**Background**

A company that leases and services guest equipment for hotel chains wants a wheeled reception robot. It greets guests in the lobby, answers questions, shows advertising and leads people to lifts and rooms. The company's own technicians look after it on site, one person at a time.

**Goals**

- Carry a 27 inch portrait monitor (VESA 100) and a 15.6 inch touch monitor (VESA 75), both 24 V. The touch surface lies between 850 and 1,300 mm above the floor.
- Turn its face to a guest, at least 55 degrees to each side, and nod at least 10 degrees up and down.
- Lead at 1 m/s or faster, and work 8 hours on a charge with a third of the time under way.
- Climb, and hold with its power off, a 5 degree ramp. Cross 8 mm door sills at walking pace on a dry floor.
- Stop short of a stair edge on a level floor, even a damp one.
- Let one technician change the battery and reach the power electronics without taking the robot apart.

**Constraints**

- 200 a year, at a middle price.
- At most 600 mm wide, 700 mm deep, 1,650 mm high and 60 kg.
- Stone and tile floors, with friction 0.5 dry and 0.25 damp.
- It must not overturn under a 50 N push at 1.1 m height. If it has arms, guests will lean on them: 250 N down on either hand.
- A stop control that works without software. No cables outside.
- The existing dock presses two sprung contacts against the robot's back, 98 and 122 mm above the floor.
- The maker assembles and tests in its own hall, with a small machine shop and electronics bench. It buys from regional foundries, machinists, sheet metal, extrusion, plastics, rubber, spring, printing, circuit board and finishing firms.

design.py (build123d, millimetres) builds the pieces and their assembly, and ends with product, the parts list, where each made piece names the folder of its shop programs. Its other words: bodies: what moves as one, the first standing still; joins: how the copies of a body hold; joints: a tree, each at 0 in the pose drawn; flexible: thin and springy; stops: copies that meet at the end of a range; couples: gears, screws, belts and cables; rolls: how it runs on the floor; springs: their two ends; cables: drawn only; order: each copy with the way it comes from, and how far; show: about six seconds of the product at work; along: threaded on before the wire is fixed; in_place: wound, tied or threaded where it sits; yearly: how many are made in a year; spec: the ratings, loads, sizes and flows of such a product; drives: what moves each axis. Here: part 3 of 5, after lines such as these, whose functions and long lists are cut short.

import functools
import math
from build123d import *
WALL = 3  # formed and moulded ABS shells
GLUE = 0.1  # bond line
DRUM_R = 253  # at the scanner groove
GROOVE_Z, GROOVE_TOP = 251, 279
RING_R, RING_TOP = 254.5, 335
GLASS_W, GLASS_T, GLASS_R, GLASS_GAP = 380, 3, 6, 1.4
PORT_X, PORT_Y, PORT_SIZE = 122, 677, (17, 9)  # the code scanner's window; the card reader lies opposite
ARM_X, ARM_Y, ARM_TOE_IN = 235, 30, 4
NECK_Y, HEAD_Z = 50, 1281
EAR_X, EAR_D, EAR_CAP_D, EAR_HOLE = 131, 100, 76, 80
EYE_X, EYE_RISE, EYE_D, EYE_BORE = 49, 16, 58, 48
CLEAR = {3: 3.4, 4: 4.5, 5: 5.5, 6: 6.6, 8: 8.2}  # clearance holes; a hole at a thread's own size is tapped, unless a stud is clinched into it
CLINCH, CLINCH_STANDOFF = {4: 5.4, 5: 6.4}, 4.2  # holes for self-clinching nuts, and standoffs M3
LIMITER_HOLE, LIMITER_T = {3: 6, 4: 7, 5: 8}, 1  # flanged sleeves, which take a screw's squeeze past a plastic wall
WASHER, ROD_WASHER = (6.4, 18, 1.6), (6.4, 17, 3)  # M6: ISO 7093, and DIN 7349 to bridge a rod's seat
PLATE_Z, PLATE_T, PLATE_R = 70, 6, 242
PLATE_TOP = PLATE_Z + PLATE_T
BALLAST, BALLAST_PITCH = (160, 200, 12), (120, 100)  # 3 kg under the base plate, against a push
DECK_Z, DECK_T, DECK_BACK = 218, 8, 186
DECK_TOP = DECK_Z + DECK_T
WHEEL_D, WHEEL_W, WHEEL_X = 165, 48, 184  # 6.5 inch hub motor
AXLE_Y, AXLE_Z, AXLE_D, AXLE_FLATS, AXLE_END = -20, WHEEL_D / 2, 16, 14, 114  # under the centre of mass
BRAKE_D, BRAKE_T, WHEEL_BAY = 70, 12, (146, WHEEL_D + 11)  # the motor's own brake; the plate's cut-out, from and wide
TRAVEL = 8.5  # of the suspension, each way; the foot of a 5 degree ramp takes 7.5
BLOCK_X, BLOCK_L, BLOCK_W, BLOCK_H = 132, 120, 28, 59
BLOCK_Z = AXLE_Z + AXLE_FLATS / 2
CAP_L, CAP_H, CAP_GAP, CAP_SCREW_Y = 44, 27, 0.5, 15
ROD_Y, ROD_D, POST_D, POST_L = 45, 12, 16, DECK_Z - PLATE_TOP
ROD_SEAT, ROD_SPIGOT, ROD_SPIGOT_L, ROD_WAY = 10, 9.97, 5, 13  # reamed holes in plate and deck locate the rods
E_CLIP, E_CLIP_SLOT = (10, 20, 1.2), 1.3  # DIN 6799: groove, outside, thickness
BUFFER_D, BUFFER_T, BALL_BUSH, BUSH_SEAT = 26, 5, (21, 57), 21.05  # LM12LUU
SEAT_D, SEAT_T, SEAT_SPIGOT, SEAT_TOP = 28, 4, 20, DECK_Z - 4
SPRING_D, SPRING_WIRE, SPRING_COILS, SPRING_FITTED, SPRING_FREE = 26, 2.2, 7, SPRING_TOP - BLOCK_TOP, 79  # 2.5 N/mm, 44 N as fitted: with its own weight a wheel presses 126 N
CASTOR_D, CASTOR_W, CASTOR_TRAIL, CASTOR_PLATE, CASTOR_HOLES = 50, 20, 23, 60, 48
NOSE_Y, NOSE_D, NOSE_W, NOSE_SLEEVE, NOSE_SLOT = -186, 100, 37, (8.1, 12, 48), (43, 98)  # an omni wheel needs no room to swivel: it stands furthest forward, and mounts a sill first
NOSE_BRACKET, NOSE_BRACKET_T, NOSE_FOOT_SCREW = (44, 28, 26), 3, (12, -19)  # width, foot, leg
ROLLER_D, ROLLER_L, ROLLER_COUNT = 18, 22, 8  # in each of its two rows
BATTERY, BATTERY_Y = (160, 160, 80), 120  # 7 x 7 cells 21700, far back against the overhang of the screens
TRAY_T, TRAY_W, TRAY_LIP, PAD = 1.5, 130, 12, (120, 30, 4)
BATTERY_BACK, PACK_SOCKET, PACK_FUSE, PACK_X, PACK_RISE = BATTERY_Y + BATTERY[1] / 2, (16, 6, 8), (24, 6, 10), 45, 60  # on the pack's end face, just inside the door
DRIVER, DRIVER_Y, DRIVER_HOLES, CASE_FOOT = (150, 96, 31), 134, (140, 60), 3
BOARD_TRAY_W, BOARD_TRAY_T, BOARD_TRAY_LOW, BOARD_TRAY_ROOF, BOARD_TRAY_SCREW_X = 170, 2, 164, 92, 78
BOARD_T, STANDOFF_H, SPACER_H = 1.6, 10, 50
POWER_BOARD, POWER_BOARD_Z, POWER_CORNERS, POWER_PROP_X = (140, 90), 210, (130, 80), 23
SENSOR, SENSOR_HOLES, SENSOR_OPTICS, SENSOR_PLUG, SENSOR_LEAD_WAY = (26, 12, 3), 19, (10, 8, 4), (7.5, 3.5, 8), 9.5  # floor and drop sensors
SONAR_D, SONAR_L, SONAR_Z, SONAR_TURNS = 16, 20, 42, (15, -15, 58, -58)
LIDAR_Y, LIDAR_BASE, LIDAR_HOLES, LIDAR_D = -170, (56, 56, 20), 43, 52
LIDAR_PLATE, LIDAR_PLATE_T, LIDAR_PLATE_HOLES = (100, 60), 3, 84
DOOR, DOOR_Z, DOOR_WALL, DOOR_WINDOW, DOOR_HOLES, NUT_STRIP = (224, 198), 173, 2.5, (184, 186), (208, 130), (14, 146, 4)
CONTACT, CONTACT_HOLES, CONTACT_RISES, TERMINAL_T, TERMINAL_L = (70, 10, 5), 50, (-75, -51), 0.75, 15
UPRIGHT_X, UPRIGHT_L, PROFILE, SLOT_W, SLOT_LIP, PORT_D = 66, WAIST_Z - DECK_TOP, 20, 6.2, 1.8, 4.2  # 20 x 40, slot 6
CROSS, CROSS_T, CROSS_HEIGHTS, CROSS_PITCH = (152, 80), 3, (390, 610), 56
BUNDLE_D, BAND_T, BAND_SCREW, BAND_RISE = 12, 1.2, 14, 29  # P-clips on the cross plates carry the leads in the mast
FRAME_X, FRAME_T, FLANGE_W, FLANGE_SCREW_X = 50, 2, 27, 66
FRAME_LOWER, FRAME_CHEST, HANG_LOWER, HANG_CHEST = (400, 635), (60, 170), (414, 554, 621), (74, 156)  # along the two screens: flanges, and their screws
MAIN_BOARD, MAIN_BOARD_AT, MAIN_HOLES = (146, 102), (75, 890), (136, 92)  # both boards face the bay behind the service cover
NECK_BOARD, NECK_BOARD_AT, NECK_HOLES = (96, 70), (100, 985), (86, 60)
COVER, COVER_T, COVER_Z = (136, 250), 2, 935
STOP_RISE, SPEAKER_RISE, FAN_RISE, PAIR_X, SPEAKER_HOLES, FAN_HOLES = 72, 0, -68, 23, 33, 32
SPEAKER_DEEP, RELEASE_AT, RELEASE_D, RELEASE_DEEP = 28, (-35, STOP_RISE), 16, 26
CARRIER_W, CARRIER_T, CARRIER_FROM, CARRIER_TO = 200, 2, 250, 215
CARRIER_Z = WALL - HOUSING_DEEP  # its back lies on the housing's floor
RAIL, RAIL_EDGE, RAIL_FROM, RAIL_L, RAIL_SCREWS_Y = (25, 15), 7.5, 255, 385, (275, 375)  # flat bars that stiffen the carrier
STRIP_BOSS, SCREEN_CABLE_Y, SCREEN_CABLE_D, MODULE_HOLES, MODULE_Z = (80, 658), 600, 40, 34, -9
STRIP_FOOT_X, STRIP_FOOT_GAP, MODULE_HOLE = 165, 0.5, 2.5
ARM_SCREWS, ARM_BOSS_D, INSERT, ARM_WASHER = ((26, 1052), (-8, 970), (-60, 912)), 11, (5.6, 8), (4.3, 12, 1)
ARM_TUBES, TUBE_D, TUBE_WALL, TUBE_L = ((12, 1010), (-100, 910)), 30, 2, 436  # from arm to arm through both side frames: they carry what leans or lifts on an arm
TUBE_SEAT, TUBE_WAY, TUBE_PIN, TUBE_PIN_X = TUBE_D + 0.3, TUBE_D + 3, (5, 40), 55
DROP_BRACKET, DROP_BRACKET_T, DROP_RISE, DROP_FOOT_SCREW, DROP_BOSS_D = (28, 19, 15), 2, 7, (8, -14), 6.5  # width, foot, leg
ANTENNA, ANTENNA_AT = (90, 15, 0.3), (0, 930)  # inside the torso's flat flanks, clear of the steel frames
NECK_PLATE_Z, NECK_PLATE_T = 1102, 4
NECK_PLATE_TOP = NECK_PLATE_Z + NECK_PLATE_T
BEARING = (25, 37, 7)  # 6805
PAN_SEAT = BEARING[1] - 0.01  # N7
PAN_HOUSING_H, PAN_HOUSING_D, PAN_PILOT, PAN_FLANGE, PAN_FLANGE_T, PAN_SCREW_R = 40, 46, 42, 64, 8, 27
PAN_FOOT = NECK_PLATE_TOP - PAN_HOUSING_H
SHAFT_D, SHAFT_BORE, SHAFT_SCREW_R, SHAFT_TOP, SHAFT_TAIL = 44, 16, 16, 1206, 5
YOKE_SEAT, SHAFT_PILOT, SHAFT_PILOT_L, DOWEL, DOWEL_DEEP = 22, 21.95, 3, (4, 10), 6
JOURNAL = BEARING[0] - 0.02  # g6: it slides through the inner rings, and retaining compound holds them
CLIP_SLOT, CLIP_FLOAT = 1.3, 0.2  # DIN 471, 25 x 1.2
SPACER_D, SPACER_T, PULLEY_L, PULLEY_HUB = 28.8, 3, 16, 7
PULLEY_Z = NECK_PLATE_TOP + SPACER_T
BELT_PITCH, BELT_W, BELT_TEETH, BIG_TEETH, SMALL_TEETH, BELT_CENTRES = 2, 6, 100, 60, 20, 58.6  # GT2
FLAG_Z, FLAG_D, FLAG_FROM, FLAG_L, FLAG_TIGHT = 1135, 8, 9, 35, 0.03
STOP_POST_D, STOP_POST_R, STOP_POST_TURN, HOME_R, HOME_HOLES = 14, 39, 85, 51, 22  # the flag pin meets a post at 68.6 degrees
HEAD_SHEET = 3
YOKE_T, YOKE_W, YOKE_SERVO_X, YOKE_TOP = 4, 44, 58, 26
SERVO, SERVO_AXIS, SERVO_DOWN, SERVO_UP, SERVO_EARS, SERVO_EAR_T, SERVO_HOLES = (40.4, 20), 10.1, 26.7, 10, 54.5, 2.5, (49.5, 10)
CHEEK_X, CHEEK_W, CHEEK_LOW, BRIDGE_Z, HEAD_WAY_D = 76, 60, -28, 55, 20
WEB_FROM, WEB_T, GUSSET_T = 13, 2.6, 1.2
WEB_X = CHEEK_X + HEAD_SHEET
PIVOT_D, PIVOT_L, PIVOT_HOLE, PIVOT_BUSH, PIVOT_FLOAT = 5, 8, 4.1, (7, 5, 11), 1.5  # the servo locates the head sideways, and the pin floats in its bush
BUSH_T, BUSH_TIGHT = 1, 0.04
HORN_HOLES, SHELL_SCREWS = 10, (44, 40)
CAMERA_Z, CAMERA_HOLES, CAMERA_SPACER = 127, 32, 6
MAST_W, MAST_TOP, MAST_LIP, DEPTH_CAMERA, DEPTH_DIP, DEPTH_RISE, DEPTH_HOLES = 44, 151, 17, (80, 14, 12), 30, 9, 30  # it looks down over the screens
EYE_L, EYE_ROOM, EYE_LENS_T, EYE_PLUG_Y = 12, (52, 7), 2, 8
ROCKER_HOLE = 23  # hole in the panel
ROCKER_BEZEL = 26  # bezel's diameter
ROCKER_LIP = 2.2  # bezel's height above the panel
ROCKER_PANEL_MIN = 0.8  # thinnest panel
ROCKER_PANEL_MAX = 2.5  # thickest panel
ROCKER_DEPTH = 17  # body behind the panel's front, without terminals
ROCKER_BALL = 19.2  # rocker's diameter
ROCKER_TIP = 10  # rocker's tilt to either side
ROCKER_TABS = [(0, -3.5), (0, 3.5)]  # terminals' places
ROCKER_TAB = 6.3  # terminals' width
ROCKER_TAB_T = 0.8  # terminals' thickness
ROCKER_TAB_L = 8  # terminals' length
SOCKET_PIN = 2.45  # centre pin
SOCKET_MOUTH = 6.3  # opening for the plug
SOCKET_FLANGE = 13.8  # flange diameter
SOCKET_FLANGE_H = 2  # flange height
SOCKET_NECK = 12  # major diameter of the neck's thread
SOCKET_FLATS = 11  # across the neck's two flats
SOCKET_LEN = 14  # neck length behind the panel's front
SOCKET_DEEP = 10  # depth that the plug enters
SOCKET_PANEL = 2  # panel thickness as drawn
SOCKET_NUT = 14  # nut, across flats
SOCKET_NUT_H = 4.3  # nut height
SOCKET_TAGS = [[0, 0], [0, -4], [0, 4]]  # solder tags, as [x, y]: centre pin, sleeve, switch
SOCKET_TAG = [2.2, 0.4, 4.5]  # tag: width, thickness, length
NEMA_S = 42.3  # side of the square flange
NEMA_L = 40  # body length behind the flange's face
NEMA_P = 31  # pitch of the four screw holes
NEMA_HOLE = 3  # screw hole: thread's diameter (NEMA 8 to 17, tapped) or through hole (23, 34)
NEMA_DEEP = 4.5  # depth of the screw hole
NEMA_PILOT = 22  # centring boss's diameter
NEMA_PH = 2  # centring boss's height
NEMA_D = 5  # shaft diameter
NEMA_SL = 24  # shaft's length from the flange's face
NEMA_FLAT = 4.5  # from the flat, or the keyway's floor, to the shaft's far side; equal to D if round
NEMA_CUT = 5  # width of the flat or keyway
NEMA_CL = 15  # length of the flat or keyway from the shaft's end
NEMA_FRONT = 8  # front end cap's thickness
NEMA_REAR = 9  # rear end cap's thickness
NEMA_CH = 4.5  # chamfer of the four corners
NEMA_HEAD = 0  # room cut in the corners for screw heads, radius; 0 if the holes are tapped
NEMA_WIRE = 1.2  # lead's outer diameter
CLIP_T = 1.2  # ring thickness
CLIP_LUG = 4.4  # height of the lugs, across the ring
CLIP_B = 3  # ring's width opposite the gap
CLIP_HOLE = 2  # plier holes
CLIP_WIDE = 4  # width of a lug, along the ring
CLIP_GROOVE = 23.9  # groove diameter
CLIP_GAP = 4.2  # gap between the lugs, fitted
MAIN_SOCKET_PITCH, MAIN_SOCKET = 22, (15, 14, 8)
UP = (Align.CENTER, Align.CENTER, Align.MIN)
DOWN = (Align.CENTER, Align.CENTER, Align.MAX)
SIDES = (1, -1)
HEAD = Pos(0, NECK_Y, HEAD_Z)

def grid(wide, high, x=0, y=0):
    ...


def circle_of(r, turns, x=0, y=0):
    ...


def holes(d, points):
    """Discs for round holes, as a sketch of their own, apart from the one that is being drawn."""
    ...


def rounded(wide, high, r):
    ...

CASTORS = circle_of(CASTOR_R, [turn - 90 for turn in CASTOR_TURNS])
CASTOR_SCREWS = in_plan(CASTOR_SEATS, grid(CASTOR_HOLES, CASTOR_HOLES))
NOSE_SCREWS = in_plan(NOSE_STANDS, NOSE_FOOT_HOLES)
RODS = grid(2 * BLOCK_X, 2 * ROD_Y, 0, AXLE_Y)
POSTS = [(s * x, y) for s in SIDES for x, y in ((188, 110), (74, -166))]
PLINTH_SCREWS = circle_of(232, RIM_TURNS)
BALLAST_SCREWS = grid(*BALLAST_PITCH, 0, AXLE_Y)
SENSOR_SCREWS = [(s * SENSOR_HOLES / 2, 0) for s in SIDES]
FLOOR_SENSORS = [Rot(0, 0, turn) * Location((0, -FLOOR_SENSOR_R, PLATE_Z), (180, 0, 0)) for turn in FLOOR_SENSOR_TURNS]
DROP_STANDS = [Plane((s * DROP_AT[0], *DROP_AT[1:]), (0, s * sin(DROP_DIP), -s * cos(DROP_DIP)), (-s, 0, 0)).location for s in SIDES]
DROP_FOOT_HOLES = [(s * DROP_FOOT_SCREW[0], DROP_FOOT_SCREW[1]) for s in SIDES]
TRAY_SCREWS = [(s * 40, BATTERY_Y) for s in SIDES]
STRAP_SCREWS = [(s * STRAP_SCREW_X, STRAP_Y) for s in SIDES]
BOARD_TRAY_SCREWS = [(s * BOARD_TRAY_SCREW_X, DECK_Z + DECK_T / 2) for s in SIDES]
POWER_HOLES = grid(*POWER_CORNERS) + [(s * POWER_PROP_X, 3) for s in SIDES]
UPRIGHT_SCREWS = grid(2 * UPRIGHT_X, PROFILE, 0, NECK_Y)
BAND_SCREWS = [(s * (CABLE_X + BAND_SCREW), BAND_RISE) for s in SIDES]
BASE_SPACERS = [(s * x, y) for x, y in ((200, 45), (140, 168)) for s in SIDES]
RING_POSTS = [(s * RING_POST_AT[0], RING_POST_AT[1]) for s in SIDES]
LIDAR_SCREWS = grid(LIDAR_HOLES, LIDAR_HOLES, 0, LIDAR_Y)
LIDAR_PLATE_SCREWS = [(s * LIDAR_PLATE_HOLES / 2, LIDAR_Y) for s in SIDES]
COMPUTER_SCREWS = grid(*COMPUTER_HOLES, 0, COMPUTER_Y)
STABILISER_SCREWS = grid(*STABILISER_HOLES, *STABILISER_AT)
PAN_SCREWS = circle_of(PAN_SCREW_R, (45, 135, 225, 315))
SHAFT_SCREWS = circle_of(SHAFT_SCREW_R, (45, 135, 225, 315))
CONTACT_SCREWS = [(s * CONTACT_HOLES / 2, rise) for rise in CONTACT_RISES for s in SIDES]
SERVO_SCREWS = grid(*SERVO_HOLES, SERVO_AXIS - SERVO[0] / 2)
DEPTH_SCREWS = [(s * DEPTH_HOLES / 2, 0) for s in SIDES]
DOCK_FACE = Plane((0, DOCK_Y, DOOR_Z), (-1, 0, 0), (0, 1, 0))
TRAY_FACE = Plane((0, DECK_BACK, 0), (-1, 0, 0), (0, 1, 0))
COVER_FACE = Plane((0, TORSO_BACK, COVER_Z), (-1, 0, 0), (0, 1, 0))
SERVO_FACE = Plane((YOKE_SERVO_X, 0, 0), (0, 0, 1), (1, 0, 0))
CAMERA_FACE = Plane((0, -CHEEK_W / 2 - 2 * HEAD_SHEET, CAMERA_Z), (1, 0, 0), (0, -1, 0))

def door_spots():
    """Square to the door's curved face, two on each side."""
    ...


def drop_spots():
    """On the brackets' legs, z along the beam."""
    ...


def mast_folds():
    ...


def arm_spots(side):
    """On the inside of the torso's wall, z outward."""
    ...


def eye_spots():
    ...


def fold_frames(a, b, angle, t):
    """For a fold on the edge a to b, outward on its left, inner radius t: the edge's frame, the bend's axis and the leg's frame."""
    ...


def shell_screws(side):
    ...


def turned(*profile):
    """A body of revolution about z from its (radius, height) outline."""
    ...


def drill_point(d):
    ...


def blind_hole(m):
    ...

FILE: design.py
SEAT_DROP = SPRING_FITTED - TRAVEL


def make_spring_seat():
    """Lies under the rod's clip. Its spigot guides the spring and stops the block's rise."""
    r, bore = SEAT_SPIGOT / 2, ROD_D / 2 + 0.1
    return turned((bore, -SEAT_DROP), (r - 1, -SEAT_DROP), (r, 1 - SEAT_DROP), (r, 0), (SEAT_D / 2, 0), (SEAT_D / 2, SEAT_T), (bore, SEAT_T))


def make_spring():
    return turned((SPRING_D / 2 - SPRING_WIRE, 0), (SPRING_D / 2, 0), (SPRING_D / 2, SPRING_FITTED), (SPRING_D / 2 - SPRING_WIRE, SPRING_FITTED))


def make_axle_block():
    """Long ball bushes take the wheel's overhang. They are bonded in from below, and the compound sets with the block on its rods."""
    with BuildPart() as block:
        extrude(rounded(BLOCK_L, BLOCK_W, 4), BLOCK_H)
        with Locations(*[Location((s * ROD_Y, 0, 0), (180, 0, 0)) for s in SIDES]):
            CounterSinkHole(BUSH_SEAT / 2, BUSH_SEAT / 2 + 0.4, BALL_BUSH[1], counter_sink_angle=90)
            Hole(ROD_WAY / 2)
        with Locations(*[(s * CAP_SCREW_Y, 0) for s in SIDES]):
            add(blind_hole(6), mode=Mode.SUBTRACT)
    return block.part


def make_axle_cap():
    """A saddle under the block: its slot is shallower than the axle's flats, so the screws squeeze them. Without it the wheel drops out."""
    with BuildPart() as cap:
        extrude(rounded(CAP_L, BLOCK_W, 4), -CAP_H)
        Box(AXLE_D + 0.1, BLOCK_W, AXLE_FLATS - CAP_GAP, align=DOWN, mode=Mode.SUBTRACT)
        with Locations(*[(s * CAP_SCREW_Y, 0) for s in SIDES]):
            Hole(CLEAR[6] / 2)
    return cap.part


RAIL_HOLES = [(0, y - RAIL_FROM) for y in (*RAIL_SCREWS_Y, *HANG_LOWER)]


def make_rail():
    with BuildPart() as rail:
        with Locations((-RAIL_EDGE, 0)):
            Box(RAIL[0], RAIL_L, RAIL[1], align=Align.MIN)
        with Locations(*RAIL_HOLES):
            Hole(2.5)
    return rail.part


def make_arm_tube():
    """A pin outside each side frame keeps it in the middle."""
    with BuildPart() as tube:
        with BuildSketch(Plane.YZ):
            Circle(TUBE_D / 2)
            Circle(TUBE_D / 2 - TUBE_WALL, mode=Mode.SUBTRACT)
        extrude(amount=TUBE_L / 2, both=True)
        with Locations(*[(s * TUBE_PIN_X, 0) for s in SIDES]):
            Cylinder(TUBE_PIN[0] / 2, TUBE_PIN[1], rotation=(90, 0, 0), mode=Mode.SUBTRACT)
    return tube.part


def profile_outlines():
    """The 20 x 40 section: its outline with six slots, and the void between its two screw ports."""
    half = PROFILE / 2
    slot = [(SLOT_W / 2, 0), (SLOT_W / 2, SLOT_LIP), (5.5, SLOT_LIP), (5.5, 3.4), (2.8, 6.1)]
    slot = [(-u, v) for u, v in slot] + slot[::-1]
    side = [(half - 1, -PROFILE), (half, 1 - PROFILE), *[(half - v, y + u) for y in (-half, half) for u, v in slot],
            (half, PROFILE - 1), (half - 1, PROFILE), *[(-u, PROFILE - v) for u, v in slot]]
    void = [(8.2, -2.7), (8.2, 2.7), (6.2, 2.7), (2.8, 6.1), (-2.8, 6.1), (-6.2, 2.7)]
    return side + [(-x, -y) for x, y in side], void + [(-x, -y) for x, y in void]


UPRIGHT_THREAD = 16


def make_upright():
    outline, void = profile_outlines()
    ports = [(0, s * PROFILE / 2) for s in SIDES]
    with BuildPart() as upright:
        with BuildSketch():
            Polygon(*outline, align=None)
            Polygon(*void, align=None, mode=Mode.SUBTRACT)
            add(holes(PORT_D, ports), mode=Mode.SUBTRACT)
        extrude(amount=UPRIGHT_L)
        for z in (0, UPRIGHT_L - UPRIGHT_THREAD):
            extrude(Pos(0, 0, z) * holes(5, ports), UPRIGHT_THREAD, mode=Mode.SUBTRACT)
    return upright.part


PAN_WAIST = 34


def make_pan_housing():
    seat, wide, top = PAN_SEAT / 2, BEARING[2], PAN_HOUSING_H
    flange, body = top - NECK_PLATE_T, PAN_HOUSING_D / 2
    with BuildPart() as housing:
        add(turned((seat + 0.5, 0), (body - 0.5, 0), (body, 0.5), (body, flange - PAN_FLANGE_T), (PAN_FLANGE / 2, flange - PAN_FLANGE_T), (PAN_FLANGE / 2, flange),
                   (PAN_PILOT / 2, flange), (PAN_PILOT / 2, top - 0.5), (PAN_PILOT / 2 - 0.5, top), (seat + 0.5, top), (seat, top - 0.5), (seat, top - wide),
                   (PAN_WAIST / 2, top - wide), (PAN_WAIST / 2, wide), (seat, wide), (seat, 0.5)))
        extrude(Pos(0, 0, flange) * holes(4, PAN_SCREWS), -PAN_FLANGE_T, mode=Mode.SUBTRACT)
    return housing.part


SHAFT_SHOULDER, SHAFT_L = PULLEY_Z + PULLEY_L - PAN_FOOT, SHAFT_TOP - PAN_FOOT


def make_pan_shaft():
    """Hollow for the head's leads; z = 0 is the underside of the lower bearing."""
    r, bore, low = JOURNAL / 2, SHAFT_BORE / 2, -CLIP_FLOAT - CLIP_SLOT
    pilot, top, dowel = SHAFT_PILOT / 2, SHAFT_L + SHAFT_PILOT_L, (DOWEL[0] - FLAG_TIGHT) / 2
    with BuildPart() as shaft:
        add(turned((bore + 1, -SHAFT_TAIL), (r - 0.8, -SHAFT_TAIL), (r, 0.8 - SHAFT_TAIL), (r, low), (CLIP_GROOVE / 2, low), (CLIP_GROOVE / 2, -CLIP_FLOAT), (r, -CLIP_FLOAT),
                   (r, SHAFT_SHOULDER), (SHAFT_D / 2, SHAFT_SHOULDER), (SHAFT_D / 2, SHAFT_L), (pilot, SHAFT_L), (pilot, top - 0.5), (pilot - 0.5, top),
                   (bore + 1, top), (bore, top - 1), (bore, 1 - SHAFT_TAIL)))
        with Locations(Location((SHAFT_SCREW_R, 0, SHAFT_L), (180, 0, 0))):
            add(turned((0, 0), (dowel, 0), (dowel, DOWEL_DEEP), (0, DOWEL_DEEP + drill_point(DOWEL[0]))), mode=Mode.SUBTRACT)
        with Locations(*[Location((x, y, SHAFT_L), (180, 0, 0)) for x, y in SHAFT_SCREWS]):
            add(blind_hole(4), mode=Mode.SUBTRACT)
        with Locations((0, 0, FLAG_Z - PAN_FOOT)):
            Cylinder((FLAG_D - FLAG_TIGHT) / 2, SHAFT_D, align=UP, rotation=(90, 0, 0), mode=Mode.SUBTRACT)
    return shaft.part


def make_pan_spacer():
    bore = BEARING[0] / 2 + 0.05
    return turned((bore, 0), (SPACER_D / 2, 0), (SPACER_D / 2, SPACER_T), (bore, SPACER_T))


def make_eye_ring():
    """Opal acrylic: the lens sits in its front, the LEDs in its back."""
    r, room = EYE_D / 2, EYE_ROOM[0] / 2
    return turned((0, -EYE_LENS_T - GLUE), (EYE_BORE / 2, -EYE_LENS_T - GLUE), (EYE_BORE / 2, 0), (r - 0.5, 0), (r, -0.5), (r, -EYE_L), (room, -EYE_L),
                  (room, EYE_ROOM[1] - EYE_L), (0, EYE_ROOM[1] - EYE_L))


# ---------------------------------------------------------------- circuit boards
def bare_board(size, screws):
    with BuildPart() as board:
        with BuildSketch():
            RectangleRounded(*size, 3)
            add(holes(3.2, screws), mode=Mode.SUBTRACT)
        extrude(amount=BOARD_T)
    return board.part


def make_power_board():
    return bare_board(POWER_BOARD, POWER_HOLES)


def make_neck_board():
    return bare_board(NECK_BOARD, grid(*NECK_HOLES))


def make_eye_board():
    with BuildPart() as board:
        Cylinder(EYE_D / 2, BOARD_T, align=UP)
    return board.part


# ---------------------------------------------------------------- standard parts
HEADS = {"ISO4762": {3: (5.5, 3), 4: (7, 4), 5: (8.5, 5), 6: (10, 6), 8: (13, 8)}, "ISO7380": {3: (5.7, 1.65), 4: (7.6, 2.2), 5: (9.5, 2.75), 6: (10.5, 3.3)},
         "TAPPING": {2.2: (4.2, 1.8), 2.9: (5.5, 2.4), 4.2: (8, 3.5)}}
KEYS = {"ISO4762": {3: 2.5, 4: 3, 5: 4, 6: 5, 8: 6}, "ISO7380": {3: 2, 4: 2.5, 5: 3, 6: 4}}


@functools.cache
def make_screw(name):
    kind, size = name.split()
    d, long = map(float, size.lstrip("M").split("x"))
    wide, high = HEADS[kind][d]
    with BuildPart() as screw:
        Cylinder(wide / 2, high, align=UP)
        fillet(screw.edges().group_by(Axis.Z)[-1], high * (0.1 if kind == "ISO4762" else 0.8))
        Cylinder(d / 2, long, align=DOWN)
        with Locations((0, 0, 0.45 * high)):
            if kind == "TAPPING":
                for turn in (0, 90):
                    Box(d, d / 5, high, rotation=(0, 0, turn), align=UP, mode=Mode.SUBTRACT)
            else:
                add(hexagon(KEYS[kind][d], high), mode=Mode.SUBTRACT)
    return screw.part


def hexagon(flats, high):
    with BuildPart(mode=Mode.PRIVATE) as prism:
        with BuildSketch():
            RegularPolygon(flats / 2, 6, major_radius=False)
        extrude(amount=high)
    return prism.part


def make_locknut(d):
    flats, hexagon_high, high = {3: (5.5, 2.4, 4), 4: (7, 3.2, 5), 8: (13, 6.8, 9.2)}[d]
    with BuildPart() as nut:
        add(hexagon(flats, hexagon_high))
        Cylinder(0.47 * flats, high, align=UP)
        Hole(d / 2)
    return nut.part


def make_standoff(d, high):
    """Male below z = 0, female above."""
    with BuildPart() as standoff:
        add(hexagon(1.5 * d + 1, high))
        Cylinder(d / 2, 2 * d, align=DOWN)
        with Locations((0, 0, high)):
            Hole(d / 2, min(high - 1, 2 * d))
    return standoff.part


def make_sleeve(bore, d, long):
    return turned((bore / 2, 0), (d / 2, 0), (d / 2, long), (bore / 2, long))


def make_pin(d, long):
    return turned((0, 0), (0.4 * d, 0), (d / 2, 0.1 * d), (d / 2, long - 0.1 * d), (0.4 * d, long), (0, long))


def make_spring_pin(d, long):
    r, wall = d / 2, d / 5
    with BuildPart() as pin:
        add(turned((r - wall, 0), (r - 0.3, 0), (r, -wall), (r, wall - long), (r - 0.3, -long), (r - wall, -long)))
        Box(0.6, d, long, align=(Align.CENTER, Align.MAX, Align.MAX), mode=Mode.SUBTRACT)
    return pin.part


def make_stud(d, long):
    return turned((0, 0), (d / 2, 0), (d / 2, long), (0, long))


def make_insert():
    """Drawn at its hole's size; its knurl, 6.3 across, melts into the boss"""
    return turned((2, 0), (2, -INSERT[1]), (INSERT[0] / 2, -INSERT[1]), (INSERT[0] / 2, 0))

def make_clinch_nut(d):
    shank, body = CLINCH[d] / 2, {4: 7.9, 5: 8.7}[d] / 2
    return turned((d / 2, -0.9), (shank, -0.9), (shank, 0), (body, 0), (body, 2), (d / 2, 2))


def make_slot_nut():
    with BuildPart() as nut:
        with BuildSketch(Plane.XZ):
            Polygon((-5, 0), (-5, -1.6), (-3.2, -3.4), (3.2, -3.4), (5, -1.6), (5, 0), (2.9, 0), (2.9, 1), (-2.9, 1), (-2.9, 0), align=None)
        extrude(amount=5, both=True)
        Hole(2.5)
    return nut.part


def make_bush(bore, d, long, flange):
    r = (d + BUSH_TIGHT) / 2
    return turned((bore / 2, BUSH_T - long), (r - 0.3, BUSH_T - long), (r, BUSH_T - long + 0.8), (r, 0), (flange / 2, 0), (flange / 2, BUSH_T), (bore / 2, BUSH_T))


def make_snap_bushing(hole, panel):
    """Its flange lies on z = 0; four fingers catch behind the panel."""
    r, end = hole / 2 - 0.1, -panel - 4
    with BuildPart() as bushing:
        add(turned((r - 1.9, 1.6), (r - 1.9, 0), (r - 0.9, -1), (r - 0.9, end), (r - 0.2, end), (r + 0.7, -panel - 0.6), (r + 0.7, -panel - 0.1), (r, -panel - 0.1), (r, 0), (r + 2, 0), (r + 2, 1.6)))
        for turn in (0, 90):
            Box(2 * hole, 2, -2 * end, rotation=(0, 0, turn), align=DOWN, mode=Mode.SUBTRACT)
    return bushing.part


def make_limiter(d, long):
    """Its flange lies on z = 0, and its shank reaches through the plastic to the metal behind."""
    bore, r = CLEAR[d] / 2, LIMITER_HOLE[d] / 2 - 0.1
    return turned((bore, -long), (r - 0.2, -long), (r, 0.4 - long), (r, 0), (d / 2 + 4, 0), (d / 2 + 4, LIMITER_T), (bore, LIMITER_T))


def make_ball_bush():
    bore, r, long = ROD_D / 2 + 0.02, BALL_BUSH[0] / 2, BALL_BUSH[1]
    return turned((bore, 0.6), (r - 2, 0.6), (r - 2, 0), (r - 0.4, 0), (r, 0.4), (r, long - 0.4), (r - 0.4, long), (r - 2, long), (r - 2, long - 0.6), (bore, long - 0.6))


def make_e_clip():
    groove, outside, thick = E_CLIP
    with BuildPart() as clip:
        with BuildSketch():
            Circle(outside / 2)
            Circle(groove / 2, mode=Mode.SUBTRACT)
            Rectangle(outside, 0.85 * groove, align=(Align.MIN, Align.CENTER), mode=Mode.SUBTRACT)
        extrude(amount=thick)
    return clip.part


def make_thumb_screw():
    return turned((0, -8), (2.5, -8), (2.5, 0), (5, 0), (5, 7.5), (9.5, 7.5), (10, 8), (10, 11), (9.5, 11.5), (0, 11.5))


def make_p_clip():
    """Drawn closed, its two legs as one"""
    r = BUNDLE_D / 2 + BAND_T
    with BuildPart() as clip:
        with BuildSketch(Plane.XZ):
            Rectangle(BAND_SCREW + 5, 2 * BAND_T, align=Align.MIN)
            with Locations((0, r)):
                Circle(r)
                Circle(BUNDLE_D / 2, mode=Mode.SUBTRACT)
        extrude(amount=5, both=True)
        with Locations((BAND_SCREW, 0)):
            Hole(2.2)
    return clip.part


def make_ring_terminal():
    with BuildPart() as terminal:
        with BuildSketch():
            Circle(2.85)
            Rectangle(6, 2.8, align=(Align.MIN, Align.CENTER))
            Circle(1.6, mode=Mode.SUBTRACT)
        extrude(amount=TERMINAL_T)
        with Locations((5.6, 0, 1.65)):
            Cylinder(2.15, TERMINAL_L - 5.6, align=UP, rotation=(0, 90, 0))
    return terminal.part


def make_bearing_ring(inner, outer):
    return make_sleeve(inner, outer, BEARING[2])


def make_pivot_screw():
    r = PIVOT_D / 2 - 0.01
    with BuildPart() as screw:
        add(turned((0, -8), (2, -8), (2, -2), (1.5, -2), (1.5, 0), (r, 0), (r, PIVOT_L), (4.5, PIVOT_L), (4.5, PIVOT_L + 4), (0, PIVOT_L + 4)))
        add(Pos(0, 0, PIVOT_L + 2) * hexagon(2.5, 2), mode=Mode.SUBTRACT)
    return screw.part


# ---------------------------------------------------------------- bought units
def make_wheel_stator():
    """The fixed axle with its flats, the brake's magnet body, and the stator inside the hub; z points outward from the wheel's middle."""
    end, half, r = AXLE_END - WHEEL_X, WHEEL_W / 2, AXLE_D / 2
    brake = [(x, -half - 0.5 - z) for x, z in ((r, BRAKE_T), (BRAKE_D / 2, BRAKE_T), (BRAKE_D / 2, 0), (r, 0))]
    with BuildPart() as stator:
        add(turned((3.5, end), (r, end), *brake, (r, -13), (56, -13), (56, 13), (r, 13), (r, half - 5), (0, half - 5), (0, -14), (3.5, -14)))
        with Locations(*[(0, s * (AXLE_FLATS / 2 + 2), end) for s in SIDES]):
            Box(AXLE_D, 4, BLOCK_X + BLOCK_W / 2 - AXLE_END, align=UP, mode=Mode.SUBTRACT)
    return stator.part


def make_wheel_hub():
    half, bore = WHEEL_W / 2, AXLE_D / 2 + 0.05
    return turned((bore, -half), (20, -half), (24, 2 - half), (64, 2 - half), (64, half - 2), (24, half - 2), (20, half), (0, half), (0, half - 4.9),
                  (bore, half - 4.9), (bore, 13.1), (56.5, 13.1), (56.5, -13.1), (bore, -13.1))


def make_wheel_tyre():
    with BuildPart() as tyre:
        Cylinder(WHEEL_D / 2, WHEEL_W)
        fillet(tyre.edges().filter_by(GeomType.CIRCLE), 12)
        Hole(64)
        for z in (-7, 7):
            add(turned((WHEEL_D / 2 - 2, z - 1.5), (WHEEL_D, z - 1.5), (WHEEL_D, z + 1.5), (WHEEL_D / 2 - 2, z + 1.5)), mode=Mode.SUBTRACT)
    return tyre.part


CASTOR_AXLE = Location((-CASTOR_TRAIL, 0, CASTOR_D / 2 - PLATE_Z), (90, 0, 0))


def make_castor_plate():
    with BuildPart() as plate:
        extrude(rounded(CASTOR_PLATE, CASTOR_PLATE, 5), -2)
        with GridLocations(CASTOR_HOLES, CASTOR_HOLES, 2, 2):
            Hole(3.1)
        add(turned((0, -2), (14.4, -2), (18.4, -5.9), (4, -5.9), (4, -12.1), (5.8, -12.1), (3.6, -14), (0, -14)))  # race and king pin
    return plate.part


def make_castor_fork():
    with BuildPart() as fork:
        with BuildSketch(Plane.YZ):
            with Locations((0, -10 - PLATE_Z)):
                RectangleRounded(29, 2 * PLATE_Z, 5)
                RectangleRounded(25, 2 * PLATE_Z - 4, 3, mode=Mode.SUBTRACT)
        extrude(amount=CASTOR_D, both=True)
        with BuildSketch(Plane.XZ):
            Polygon((20, -10), (-20, -10), (-CASTOR_TRAIL - 8, -44), (-CASTOR_TRAIL - 4, -53), (-CASTOR_TRAIL + 5, -53), (20, -18), align=None)
        extrude(amount=CASTOR_D, both=True, mode=Mode.INTERSECT)
        add(turned((0, -10), (20, -10), (18.4, -6), (0, -6)))  # lower race
        Cylinder(4.1, 26, mode=Mode.SUBTRACT)
        with Locations(CASTOR_AXLE):
            Cylinder(3, 36)
    return fork.part


def make_castor_wheel():
    with BuildPart() as wheel:
        with Locations(CASTOR_AXLE):
            Cylinder(CASTOR_D / 2, CASTOR_W)
        fillet(wheel.edges().filter_by(GeomType.CIRCLE), 3.2)
        with Locations(CASTOR_AXLE):
            Cylinder(7.4, 24.6)
            Cylinder(3.1, 50, mode=Mode.SUBTRACT)
    return wheel.part


def make_nose_wheel():
    """Two rows of barrel rollers, drawn as one with the hub"""
    pitch, step, row = (NOSE_D - ROLLER_D) / 2, 360 / ROLLER_COUNT, (NOSE_W - ROLLER_D) / 2
    half, end = ROLLER_L / 2, math.sqrt(NOSE_D ** 2 - ROLLER_L ** 2) / 2 - pitch
    with BuildPart() as roller:
        with BuildSketch():
            with BuildLine():
                Polyline((end, -half), (0, -half), (0, half), (end, half))
                ThreePointArc((end, half), (ROLLER_D / 2, 0), (end, -half))
            make_face()
        revolve(axis=Axis.Y)
    with BuildPart() as wheel:
        Cylinder(pitch - 6, NOSE_W)
        for s in SIDES:
            with Locations((0, 0, s * row)):
                with PolarLocations(pitch, ROLLER_COUNT, (1 - s) * step / 4):
                    add(roller.part)
                with PolarLocations(pitch - 1, ROLLER_COUNT, (1 + s) * step / 4):  # the spokes that carry the rollers' pins
                    Box(14, 4, 12)
        Hole(NOSE_SLEEVE[1] / 2 + 0.05)
    return wheel.part


def make_battery():
    with BuildPart() as battery:
        Box(*BATTERY, align=UP)
        fillet(battery.edges(), 4)
        for s, size in zip(SIDES, (PACK_SOCKET, PACK_FUSE)):
            with Locations((s * PACK_X, (BATTERY[1] + size[1]) / 2, PACK_RISE)):
                Box(*size)
    return battery.part


def make_finned_case(size, pitch):
    """A driver, converter or computer: a ribbed case on a foot plate with four holes."""
    with BuildPart() as case:
        extrude(rounded(pitch[0] + 10, size[1], 3), CASE_FOOT)
        with GridLocations(*pitch, 2, 2):
            Hole(CLEAR[4] / 2)
        Box(pitch[0] - 12, size[1], size[2], align=UP)
        with Locations((0, 0, size[2])):
            with GridLocations(10, 0, 11, 1):
                Box(6, size[1], 5, align=DOWN, mode=Mode.SUBTRACT)
    return case.part


def make_lidar_base():
    with BuildPart() as base:
        extrude(rounded(*LIDAR_BASE[:2], 6), LIDAR_BASE[2])
        extrude(holes(3, grid(LIDAR_HOLES, LIDAR_HOLES)), 6, mode=Mode.SUBTRACT)
    return base.part


def make_lidar_dome():
    with BuildPart() as dome:
        Cylinder(LIDAR_D / 2, 26, align=UP)
        fillet(dome.edges().group_by(Axis.Z)[-1], 4)
    return dome.part


def make_sonar():
    r = SONAR_D / 2 - GLUE
    return turned((0, 0), (r - 0.5, 0), (r, -0.5), (r, -SONAR_L), (0, -SONAR_L))


def make_module(size, points, lump, hole=3.2):
    """A small bought board with its holes and the lump of its parts (width, height, rise)."""
    with BuildPart() as module:
        with BuildSketch():
            RectangleRounded(*size[:2], 2)
            add(holes(hole, points), mode=Mode.SUBTRACT)
        extrude(amount=size[2])
        Box(*lump[:2], size[2] + lump[2], align=UP)
    return module.part


def make_sensor():
    """A floor or drop sensor. The keyed plug on its back stands through the plate that carries it, so that the lead meets no cut edge."""
    with BuildPart() as sensor:
        add(make_module(SENSOR, SENSOR_SCREWS, SENSOR_OPTICS))
        Box(*SENSOR_PLUG, align=DOWN)
    return sensor.part


def make_main_board():
    with BuildPart() as board:
        add(make_module((*MAIN_BOARD, BOARD_T), grid(*MAIN_HOLES), (40, 40, 6)))
        with Locations((0, 0, BOARD_T + 6)):
            with GridLocations(6, 0, 7, 1):
                Box(2, 40, 8, align=UP)  # heat sink
        with Locations(*[(0, s * (MAIN_BOARD[1] - MAIN_SOCKET[1]) / 2, BOARD_T) for s in SIDES]):
            with GridLocations(MAIN_SOCKET_PITCH, 0, 5, 1):
                Box(*MAIN_SOCKET, align=UP)
    return board.part


def make_antenna():
    with BuildPart() as antenna:
        extrude(rounded(*ANTENNA[:2], 1), ANTENNA[2])
    return antenna.part


def make_code_scanner():
    with BuildPart() as scanner:
        add(make_module((MODULE_HOLES + 8, 14, BOARD_T), [(s * MODULE_HOLES / 2, 0) for s in SIDES], (22, 12, 10), MODULE_HOLE))
        Box(PORT_SIZE[0] - 1, PORT_SIZE[1] - 1, -MODULE_Z - 1, align=DOWN)
    return scanner.part


def make_camera():
    with BuildPart() as camera:
        add(make_module((38, 38, BOARD_T), grid(CAMERA_HOLES, CAMERA_HOLES), (17, 17, 5)))
        Cylinder(7, 15, align=UP)  # M12 lens
    return camera.part


def make_depth_camera():
    with BuildPart() as camera:
        extrude(rounded(*DEPTH_CAMERA[:2], 3), DEPTH_CAMERA[2])
        extrude(holes(3, DEPTH_SCREWS), 5, mode=Mode.SUBTRACT)
        extrude(Pos(0, 0, DEPTH_CAMERA[2]) * holes(8, [(x, 0) for x in (-25, 0, 25)]), -1, mode=Mode.SUBTRACT)  # two lenses and the projector
    return camera.part


def make_home_sensor():
    rise = FLAG_Z - NECK_PLATE_TOP
    with BuildPart() as sensor:
        add(make_module((HOME_HOLES + 8, 10, 3), [(s * HOME_HOLES / 2, 0) for s in SIDES], (12, 8, rise + 6)))
        with Locations(*[(0, 0, rise + s * 7) for s in SIDES]):
            Box(8, 16, 4, align=(Align.CENTER, Align.MIN, Align.CENTER))  # the fork
    return sensor.part


def make_glass(high):
    with BuildPart() as glass:
        extrude(rounded(GLASS_W, high, GLASS_R), -GLASS_T)
        chamfer(glass.edges().group_by(Axis.Z)[-1], 0.4)
    return glass.part


def make_display(panel, box, vesa):
    back = CARRIER_Z + CARRIER_T
    with BuildPart() as display:
        with Locations((0, 0, -GLASS_T)):
            Box(*panel, align=DOWN)
            Box(*box, -back - GLASS_T, align=DOWN)
        extrude(Pos(0, 0, back) * holes(4, grid(vesa, vesa)), 9, mode=Mode.SUBTRACT)
    return display.part


def make_speaker():
    with BuildPart() as speaker:
        add(make_module((40, 40, 3), grid(SPEAKER_HOLES, SPEAKER_HOLES), (10, 10, 1)))
        add(turned((0, 3), (18, 3), (18, SPEAKER_DEEP - 2), (16, SPEAKER_DEEP), (0, SPEAKER_DEEP)))  # sealed box
        add(turned((0, 0), (16.5, 0), (6, 6), (0, 4)), mode=Mode.SUBTRACT)
    return speaker.part


def make_fan_frame():
    with BuildPart() as frame:
        with BuildSketch():
            RectangleRounded(40, 40, 3.4)
            Circle(18.7, mode=Mode.SUBTRACT)
            add(holes(3.5, grid(FAN_HOLES, FAN_HOLES)), mode=Mode.SUBTRACT)
        extrude(amount=10)
        Cylinder(10.5, 2, align=UP)
        for turn in (0, 120, 240):
            Box(19.2, 3, 2, align=(Align.MIN, Align.CENTER, Align.MIN), rotation=(0, 0, turn))
    return frame.part


def make_fan_rotor():
    with BuildPart() as rotor:
        with Locations((0, 0, 2.1)):
            Cylinder(10.5, 7.4, align=UP)
        with PolarLocations(13.5, 7):
            with Locations((0, 0, 6)):
                Box(8.5, 8, 0.8, rotation=(40, 0, 0))
    return rotor.part


def make_stop_body():
    return turned((0, -13), (11, -13), (11, 0), (14.75, 0), (14.75, 11), (9.1, 11), (9.1, 5), (0, 5))


def make_stop_head():
    with BuildPart() as head:
        add(turned((0, 10), (9, 10), (9, 20), (20, 20), (20, 39), (0, 39)))
        fillet(head.edges().group_by(Axis.Z)[-1], 9.5)
    return head.part


def make_stop_nut():
    return turned((11, -COVER_T), (14.5, -COVER_T), (14.5, -COVER_T - 6), (11, -COVER_T - 6))


def make_stop_contacts():
    with BuildPart() as contacts:
        with Locations((0, 0, -13)):
            Box(29.5, 29.5, 6, align=DOWN)
            with GridLocations(10, 0, 2, 1):
                Box(9.7, 38, 34, align=DOWN)
    return contacts.part


def make_release_body():
    """Barrel and button as one"""
    r = RELEASE_D / 2
    return turned((0, -RELEASE_DEEP), (r - 1, -RELEASE_DEEP), (r - 1, -15), (r, -15), (r, 0), (r + 1, 0), (r + 1, 1.2), (r + 0.2, 2), (6, 2), (5.7, 2.3), (0, 2.3))


def make_release_nut():
    with BuildPart() as nut:
        add(Pos(0, 0, -COVER_T - 3) * hexagon(RELEASE_D + 2, 3))
        Hole(RELEASE_D / 2)
    return nut.part


def make_rocker_body():
    r, down = ROCKER_HOLE / 2 - 0.15, (Align.CENTER, Align.CENTER, Align.MAX)
    with BuildPart() as body:
        Cylinder(ROCKER_BEZEL / 2, ROCKER_LIP, align=(Align.CENTER, Align.CENTER, Align.MIN))
        fillet(body.edges().group_by(Axis.Z)[-1], ROCKER_LIP / 2)
        Cylinder(r, ROCKER_DEPTH, align=down)
        with BuildSketch(Plane.XZ):
            for s in (-1, 1):
                with BuildLine():
                    Polyline((s * (r - 1), -ROCKER_PANEL_MIN), (s * (r + 0.15), -ROCKER_PANEL_MIN), (s * (r + 0.9), -ROCKER_PANEL_MAX - 0.4), (s * (r - 0.2), -ROCKER_DEPTH + 1), (s * (r - 1), -ROCKER_DEPTH + 1), close=True)
                make_face()
        extrude(amount=2.5, both=True)  # sprung wings: their slope grips the hole's back edge at any panel thickness
        Sphere(ROCKER_BALL / 2 + 0.2, mode=Mode.SUBTRACT)  # the seat that the rocker tips in
        with Locations(*[(x, y, 0.5 - ROCKER_DEPTH) for x, y in ROCKER_TABS]):
            Box(ROCKER_TAB, ROCKER_TAB_T, ROCKER_TAB_L + 0.5, align=down)
        with Locations(*[Location((x, y, 3 - ROCKER_DEPTH - ROCKER_TAB_L), (90, 0, 0)) for x, y in ROCKER_TABS]):
            Cylinder(ROCKER_TAB / 6, 2, mode=Mode.SUBTRACT)
    return body.part


def make_rocker_rocker():
    r, up = ROCKER_BALL / 2, ROCKER_LIP - 0.2
    with BuildPart() as rocker:
        with Locations(Location((0, 0, 0), (ROCKER_TIP, 0, 0))):
            Sphere(r)  # a ball cut to a rocker, so that it tips in its seat without a gap
            with Locations((0, 0, -r / 2)):
                Box(2 * r, 2 * r, r, align=(Align.CENTER, Align.CENTER, Align.MAX), mode=Mode.SUBTRACT)
            for side, align in ((1, Align.MIN), (-1, Align.MAX)):
                with Locations(Location((0, 0, up), (side * ROCKER_TIP, 0, 0))):
                    Box(3 * r, 3 * r, 2 * r, align=(Align.CENTER, align, Align.MIN), mode=Mode.SUBTRACT)
            with Locations(Location((0, 0, up), (ROCKER_TIP, 0, 0))):
                with Locations((0, r / 2, 0)):
                    Box(r / 12, r / 3, 0.4, mode=Mode.SUBTRACT)  # I
            with Locations(Location((0, 0, up), (-ROCKER_TIP, 0, 0))):
                with Locations((0, -r / 2, 0)):
                    Torus(r / 6, r / 24, mode=Mode.SUBTRACT)  # O
    return rocker.part


def make_socket_body():
    with BuildPart() as body:
        Cylinder(SOCKET_NECK / 2, SOCKET_LEN, align=(Align.CENTER, Align.CENTER, Align.MAX))
        Box(SOCKET_NECK, SOCKET_FLATS, 2 * SOCKET_LEN, mode=Mode.INTERSECT)  # two flats keep it from turning
        Cylinder(SOCKET_FLANGE / 2, SOCKET_FLANGE_H, align=(Align.CENTER, Align.CENTER, Align.MIN))
        chamfer(body.edges().group_by(Axis.Z)[-1], 0.5)
        with Locations((0, 0, SOCKET_FLANGE_H)):
            Cylinder(SOCKET_MOUTH / 2, SOCKET_DEEP, align=(Align.CENTER, Align.CENTER, Align.MAX), mode=Mode.SUBTRACT)
    return body.part


def make_socket_metal():
    wide, thick, long = SOCKET_TAG
    with BuildPart() as metal:
        with Locations((0, 0, SOCKET_FLANGE_H - SOCKET_DEEP)):
            Cylinder(SOCKET_PIN / 2, SOCKET_DEEP - 1, align=(Align.CENTER, Align.CENTER, Align.MIN))
        fillet(metal.edges().group_by(Axis.Z)[-1], 0.3 * SOCKET_PIN)
        for x, y in SOCKET_TAGS:
            with Locations((x, y, -SOCKET_LEN - long / 2)):
                Box(wide, thick, long)
            with Locations(Location((x, y, -SOCKET_LEN - 0.65 * long), (90, 0, 0))):
                Cylinder(0.28 * wide, 2, mode=Mode.SUBTRACT)  # wire eye
    return metal.part


def make_socket_nut():
    with BuildPart() as nut:
        with BuildSketch(Plane.XY.offset(-SOCKET_PANEL)):
            RegularPolygon(SOCKET_NUT / 2, 6, major_radius=False, rotation=30)
            Circle(SOCKET_NECK / 2 + 0.02, mode=Mode.SUBTRACT)
        extrude(amount=-SOCKET_NUT_H)
    return nut.part


def nema_helper(top, tall):
    """A length of the body behind the flange, with room for the screw heads."""
    with BuildPart() as block:
        with Locations((0, 0, top - tall / 2)):
            Box(NEMA_S, NEMA_S, tall)
        chamfer(block.edges().filter_by(Axis.Z), NEMA_CH)
        if NEMA_HEAD:
            for a in (45, 135, 225, 315):
                with Locations(Location((0, 0, 0), (0, 0, a)) * Location((NEMA_P * 0.7071, 0, top - tall / 2))):
                    Cylinder(NEMA_HEAD, tall, mode=Mode.SUBTRACT)
                    Box(NEMA_S, 2 * NEMA_HEAD, tall, align=(Align.MIN, Align.CENTER, Align.CENTER), mode=Mode.SUBTRACT)
    return block.part


def make_nema_caps():
    with BuildPart() as caps:
        with Locations((0, 0, -NEMA_FRONT / 2)):
            Box(NEMA_S, NEMA_S, NEMA_FRONT)
        chamfer(caps.edges().filter_by(Axis.Z), NEMA_CH)
        with Locations((0, 0, NEMA_PH / 2)):
            Cylinder(NEMA_PILOT / 2, NEMA_PH)
        with Locations((0, 0, NEMA_PH)):
            Hole(NEMA_D / 2 + 0.1, NEMA_PH + NEMA_FRONT - 1)
            CounterBoreHole(NEMA_D / 2 + 0.1, NEMA_D * 0.9, 0.6, NEMA_PH + 1)  # shallow recess in front of the bearing
        with Locations(*[(x, y, 0) for x in (-NEMA_P / 2, NEMA_P / 2) for y in (-NEMA_P / 2, NEMA_P / 2)]):
            Hole(NEMA_HOLE / 2, NEMA_DEEP)
        add(nema_helper(NEMA_REAR - NEMA_L, NEMA_REAR))
        with Locations((0, -NEMA_S / 2, NEMA_REAR * 0.6 - NEMA_L)):
            Box(4 * NEMA_WIRE + 1.5, 4, NEMA_WIRE + 1.5, mode=Mode.SUBTRACT)  # where the leads come out
        if not NEMA_HEAD:
            with Locations(*[(x, y, -NEMA_L + 0.6) for x in (-NEMA_P / 2, NEMA_P / 2) for y in (-NEMA_P / 2, NEMA_P / 2)]):
                Cylinder((NEMA_S - NEMA_P) / 4, 1.2, mode=Mode.SUBTRACT)  # the case screws' heads lie in these
    return caps.part


def make_nema_stator():
    return nema_helper(-NEMA_FRONT, NEMA_L - NEMA_FRONT - NEMA_REAR)


def make_nema_shaft():
    low = 1.2 - NEMA_FRONT
    with BuildPart() as shaft:
        with Locations((0, 0, (NEMA_SL + low) / 2)):
            Cylinder(NEMA_D / 2, NEMA_SL - low)
        chamfer(shaft.edges().group_by(Axis.Z)[-1], 0.06 * NEMA_D)
        if NEMA_FLAT < NEMA_D:
            with Locations((0, NEMA_FLAT - NEMA_D / 2, NEMA_SL - NEMA_CL / 2)):
                Box(NEMA_CUT, NEMA_D, NEMA_CL, align=(Align.CENTER, Align.MIN, Align.CENTER), mode=Mode.SUBTRACT)
    return shaft.part


def make_nema_leads():
    with BuildPart() as leads:  # the first 12 mm of about 300
        with Locations(*[Location((k * NEMA_WIRE * 1.05, -NEMA_S / 2 - 5, NEMA_REAR * 0.6 - NEMA_L), (90, 0, 0)) for k in (-1.5, -0.5, 0.5, 1.5)]):
            Cylinder(NEMA_WIRE / 2, 14)
    return leads.part


def make_clip_ring():
    inner = CLIP_GROOVE / 2  # it sits on the groove's floor
    across = CLIP_GAP / 2 + CLIP_WIDE / 2  # from the middle to a plier hole
    with BuildPart() as ring:
        with BuildSketch() as flat:
            with Locations((0, 0.2 * CLIP_B)):
                Circle(inner + 0.8 * CLIP_B)  # off centre: the ring thins towards its lugs
            with Locations((-across, -0.6 * inner), (across, -0.6 * inner)):
                Rectangle(CLIP_WIDE, inner + CLIP_LUG, align=(Align.CENTER, Align.MAX))
            Circle(inner + CLIP_LUG, mode=Mode.INTERSECT)
            Circle(inner, mode=Mode.SUBTRACT)
            Rectangle(CLIP_GAP, inner + 2 * CLIP_LUG, align=(Align.CENTER, Align.MAX), mode=Mode.SUBTRACT)
            fillet(flat.vertices(), 0.15 * CLIP_B)
            down = math.sqrt((inner + CLIP_LUG - CLIP_HOLE) ** 2 - across**2)
            with Locations((-across, -down), (across, -down)):
                Circle(CLIP_HOLE / 2, mode=Mode.SUBTRACT)  # for the pliers
        extrude(amount=CLIP_T)
    return ring.part


def pitch_r(teeth):
    return teeth * BELT_PITCH / (2 * math.pi)


def make_pulley(teeth, bore):
    r = pitch_r(teeth) - 0.26
    with BuildPart() as pulley:
        add(turned((bore / 2, 0), (r + 2, 0), (r + 2, PULLEY_HUB + 1), (r, PULLEY_HUB + 1), (r, PULLEY_L - 1), (r + 2, PULLEY_L - 1), (r + 2, PULLEY_L), (bore / 2, PULLEY_L)))
        extrude(Pos(0, 0, PULLEY_HUB + 1) * holes(1.2, circle_of(r - 0.15, [360 * k / teeth for k in range(teeth)])), PULLEY_L - PULLEY_HUB - 2, mode=Mode.SUBTRACT)
        with Locations((0, 0, PULLEY_HUB / 2)):
            Cylinder(1.5, 2 * r, align=UP, rotation=(0, 90, 0), mode=Mode.SUBTRACT)
    return pulley.part


def make_set_screw():
    with BuildPart() as screw:
        Cylinder(1.5, 5, align=DOWN)
        add(Pos(0, 0, -2) * hexagon(1.5, 2), mode=Mode.SUBTRACT)
    return screw.part


def make_belt():
    """Drawn without its teeth"""
    lean = math.degrees(math.asin((pitch_r(BIG_TEETH) - pitch_r(SMALL_TEETH)) / BELT_CENTRES))
    with BuildPart() as belt:
        for out, mode in ((0.6, Mode.ADD), (-0.25, Mode.SUBTRACT)):
            big, small = pitch_r(BIG_TEETH) + out, pitch_r(SMALL_TEETH) + out
            (a, b), (c, d) = circle_of(big, (lean, 180 - lean)), circle_of(small, (lean, 180 - lean), 0, BELT_CENTRES)
            with BuildSketch() as run:
                with BuildLine():
                    ThreePointArc(a, (0, -big), b)
                    Line(b, d)
                    ThreePointArc(d, (0, BELT_CENTRES + small), c)
                    Line(c, a)
                make_face()
            extrude(run.sketch, BELT_W / 2, both=True, mode=mode)
    return belt.part


def make_servo():
    mid = SERVO_AXIS - SERVO[0] / 2
    with BuildPart() as servo:
        with Locations((mid, 0, -SERVO_DOWN)):
            Box(*SERVO, SERVO_DOWN + SERVO_UP, align=UP)
        with Locations((mid, 0, 0)):
            Box(SERVO_EARS + 3, SERVO[1] - 1, SERVO_EAR_T, align=UP)
        extrude(holes(4.4, SERVO_SCREWS), SERVO_EAR_T, mode=Mode.SUBTRACT)
        Cylinder(6.5, SERVO_UP + 1.6, align=UP)
        add(turned((0, 2.9), (5.1, 2.9), (5.1, 6.1), (3, 6.1), (3, 12), (0, 12)), mode=Mode.SUBTRACT)
    return servo.part


def make_servo_output():
    """The output shaft with its round aluminium horn."""
    top = CHEEK_X - YOKE_SERVO_X
    with BuildPart() as output:
        add(turned((0, 3), (5, 3), (5, 6), (2.95, 6), (2.95, 12), (4.5, 12), (4.5, top - 3), (10, top - 3), (10, top), (0, top)))
        extrude(Pos(0, 0, top) * holes(3, grid(HORN_HOLES, HORN_HOLES)), -3, mode=Mode.SUBTRACT)
    return output.part


# ---------------------------------------------------------------- where the copies stand
FLIP = Rot(180, 0, 0)
NECK = Pos(0, NECK_Y, 0)
LEFT_FRAME = Plane.YZ.offset(FRAME_X).location
RIGHT_FRAME = Plane.YZ.offset(-FRAME_X).location
MAIN_SIDE = LEFT_FRAME * Pos(MAIN_BOARD_AT) * Rot(0, 180, 0)
NECK_SIDE = RIGHT_FRAME * Pos(NECK_BOARD_AT)
TRAY_PLACE = TRAY_FACE.location
POWER_PLACE = TRAY_PLACE * Pos(0, POWER_BOARD_Z, BOARD_TRAY_T + STANDOFF_H)
NOSE = Location((0, NOSE_Y, NOSE_D / 2), (0, 90, 0))
NOSE_CHEEK = NOSE_SLEEVE[2] / 2 + NOSE_BRACKET_T
DOCK_PLACE, COVER_PLACE, SERVO_PLACE, CAMERA_PLACE = DOCK_FACE.location, COVER_FACE.location, HEAD * SERVO_FACE.location, HEAD * CAMERA_FACE.location
STEPPER_PLACE = NECK * Location((0, BELT_CENTRES, NECK_PLATE_Z), (0, 0, -90))
HEAD_FRAME = HEAD * Pos(0, 0, BRIDGE_Z - HEAD_SHEET)
DEPTH_PLACE = HEAD_FRAME * fold_frames(*mast_folds()[0], HEAD_SHEET)[2] * fold_frames(*mast_folds()[1], HEAD_SHEET)[2] * Pos(MAST_W / 2, DEPTH_RISE) * FLIP
BIG_PULLEY, SMALL_PULLEY = NECK * Pos(0, 0, PULLEY_Z) * Rot(0, 0, -90), NECK * Pos(0, BELT_CENTRES, PULLEY_Z)
WHEELS = [Plane((s * WHEEL_X, AXLE_Y, AXLE_Z), (0, s, 0), (s, 0, 0)).location for s in SIDES]
CASTOR_PLACES = [Location((x, y, PLATE_Z), (0, 0, -90)) for x, y in CASTORS]
EARS = [HEAD * Plane((s * EAR_X, 0, 0), (0, s, 0), (s, 0, 0)).location for s in SIDES]
EYES = [HEAD * place for place in eye_spots()]
CROSSES = [Plane((0, NECK_Y + PROFILE, z), (-1, 0, 0), (0, 1, 0)).location for z in CROSS_HEIGHTS]
RING_LEAN = math.degrees(math.atan2(RING_R - DRUM_R, RING_TOP - GROOVE_TOP))
RIGHT_ARM_FACE = Plane(Location((-ARM_X, ARM_Y, 0), (0, 0, ARM_TOE_IN)) * Plane.YZ.location * Pos(-ARM_Y, 0))


def up(points, z, frame=Location()):
    return [frame * Pos(x, y, z) for x, y in points]


def down(points, z, frame=Location()):
    return [place * FLIP for place in up(points, z, frame)]


def cheek_screws(way):
    return [HEAD * Plane((s * (WEB_X + WEB_T + 0.1), y, way * SHELL_SCREWS[1] / 2), z_dir=(s, 0, 0)).location for s in SIDES for y in (SHELL_SCREWS[0] / 2, -SHELL_SCREWS[0] / 2)]


def hung(place, stations):
    return down([(s * FLANGE_SCREW_X, y) for s in SIDES for y in stations], CARRIER_Z - FRAME_T, place)


def inside_torso(side, rise=0):
    return [place * Pos(0, 0, -rise - 0.05) * FLIP for place in arm_spots(side)]


def frame_nuts(side):
    return down([(-x, z - COVER_Z) for x, z in shell_screws(side)], -WALL - FRAME_T, COVER_PLACE)


SCREWS = {  # the standard part, and its places with z toward the head; those that clamp only metal take medium threadlocker
    "Castor screw": ("ISO7380 M6x8", down(CASTOR_SCREWS, PLATE_Z - 2)),
    "Ballast screw": ("ISO7380 M6x20", down(BALLAST_SCREWS, PLATE_Z - BALLAST[2])),
    "Nose bracket screw": ("ISO7380 M5x10", down(NOSE_SCREWS, PLATE_Z - NOSE_BRACKET_T)),
    "Nose bolt": ("ISO4762 M8x65", [NOSE * Pos(0, 0, NOSE_CHEEK)]),
    "Cap screw": ("ISO4762 M6x40", down(grid(2 * BLOCK_X, 2 * CAP_SCREW_Y, 0, AXLE_Y), BLOCK_Z - CAP_GAP - CAP_H)),
    "Post foot screw": ("ISO7380 M6x16", down(POSTS, PLATE_Z)),
    "Post head screw": ("ISO7380 M6x20", up(POSTS, DECK_TOP)),
    "Rod foot screw": ("ISO7380 M6x12", down(RODS, PLATE_Z - ROD_WASHER[2])),
    "Rod head screw": ("ISO7380 M6x16", up(RODS, DECK_TOP + ROD_WASHER[2])),
    "Ring post screw": ("ISO7380 M6x20", down(RING_POSTS, DECK_Z)),
    "Tray screw": ("ISO7380 M4x6", up(TRAY_SCREWS, PLATE_TOP + TRAY_T)),
    "Strap screw": ("ISO4762 M5x8", up(STRAP_SCREWS, PLATE_TOP + TRAY_T)),
    "Board tray screw": ("ISO4762 M4x12", up(BOARD_TRAY_SCREWS, BOARD_TRAY_T, TRAY_PLACE)),
    "Power board screw": ("ISO7380 M3x6", up(POWER_HOLES, BOARD_T, POWER_PLACE)),
    "Drop sensor screw": ("ISO7380 M3x6", [p for place in drop_spots() for p in up(SENSOR_SCREWS, SENSOR[2], place)]),
    "Floor sensor screw": ("ISO7380 M3x8", [p for place in FLOOR_SENSORS for p in up(SENSOR_SCREWS, SENSOR[2], place)]),

    "Drop bracket screw": ("TAPPING 2.9x8", [p for stand in DROP_STANDS for p in up(DROP_FOOT_HOLES, DROP_BRACKET_T, stand)]),
    "Plinth screw": ("ISO7380 M4x8", down(PLINTH_SCREWS, PLATE_Z - WALL)),
    "Upright foot screw": ("ISO4762 M5x20", down(UPRIGHT_SCREWS, DECK_Z)),
    "Cross plate screw": ("ISO7380 M5x8", [p for place in CROSSES for p in up(grid(2 * UPRIGHT_X, CROSS_PITCH), CROSS_T, place)]),
    "P-clip screw": ("ISO7380 M4x6", [p for place in CROSSES for p in down(BAND_SCREWS, -2 * BAND_T, place)]),
    "Scanner screw": ("ISO4762 M3x16", down(LIDAR_SCREWS, DECK_Z - LIDAR_PLATE_T)),
    "Scanner plate screw": ("ISO4762 M4x10", down(LIDAR_PLATE_SCREWS, DECK_Z - LIDAR_PLATE_T)),
    "Computer screw": ("ISO4762 M4x10", down(COMPUTER_SCREWS, DECK_Z - CASE_FOOT)),
    "Stabiliser screw": ("ISO4762 M4x10", down(STABILISER_SCREWS, DECK_Z - CASE_FOOT)),
    "Base ring screw": ("ISO7380 M6x16", up(BASE_SPACERS + RING_POSTS, GROOVE_TOP + WALL + WASHER[2])),
    "Contact screw": ("ISO7380 M3x8", [DOCK_PLACE * Pos(x, y, -DOOR_WALL - LIMITER_T - TERMINAL_T * (x > 0)) * FLIP for x, y in CONTACT_SCREWS]),
    "Door screw": ("ISO7380 M4x10", door_spots()[1]),
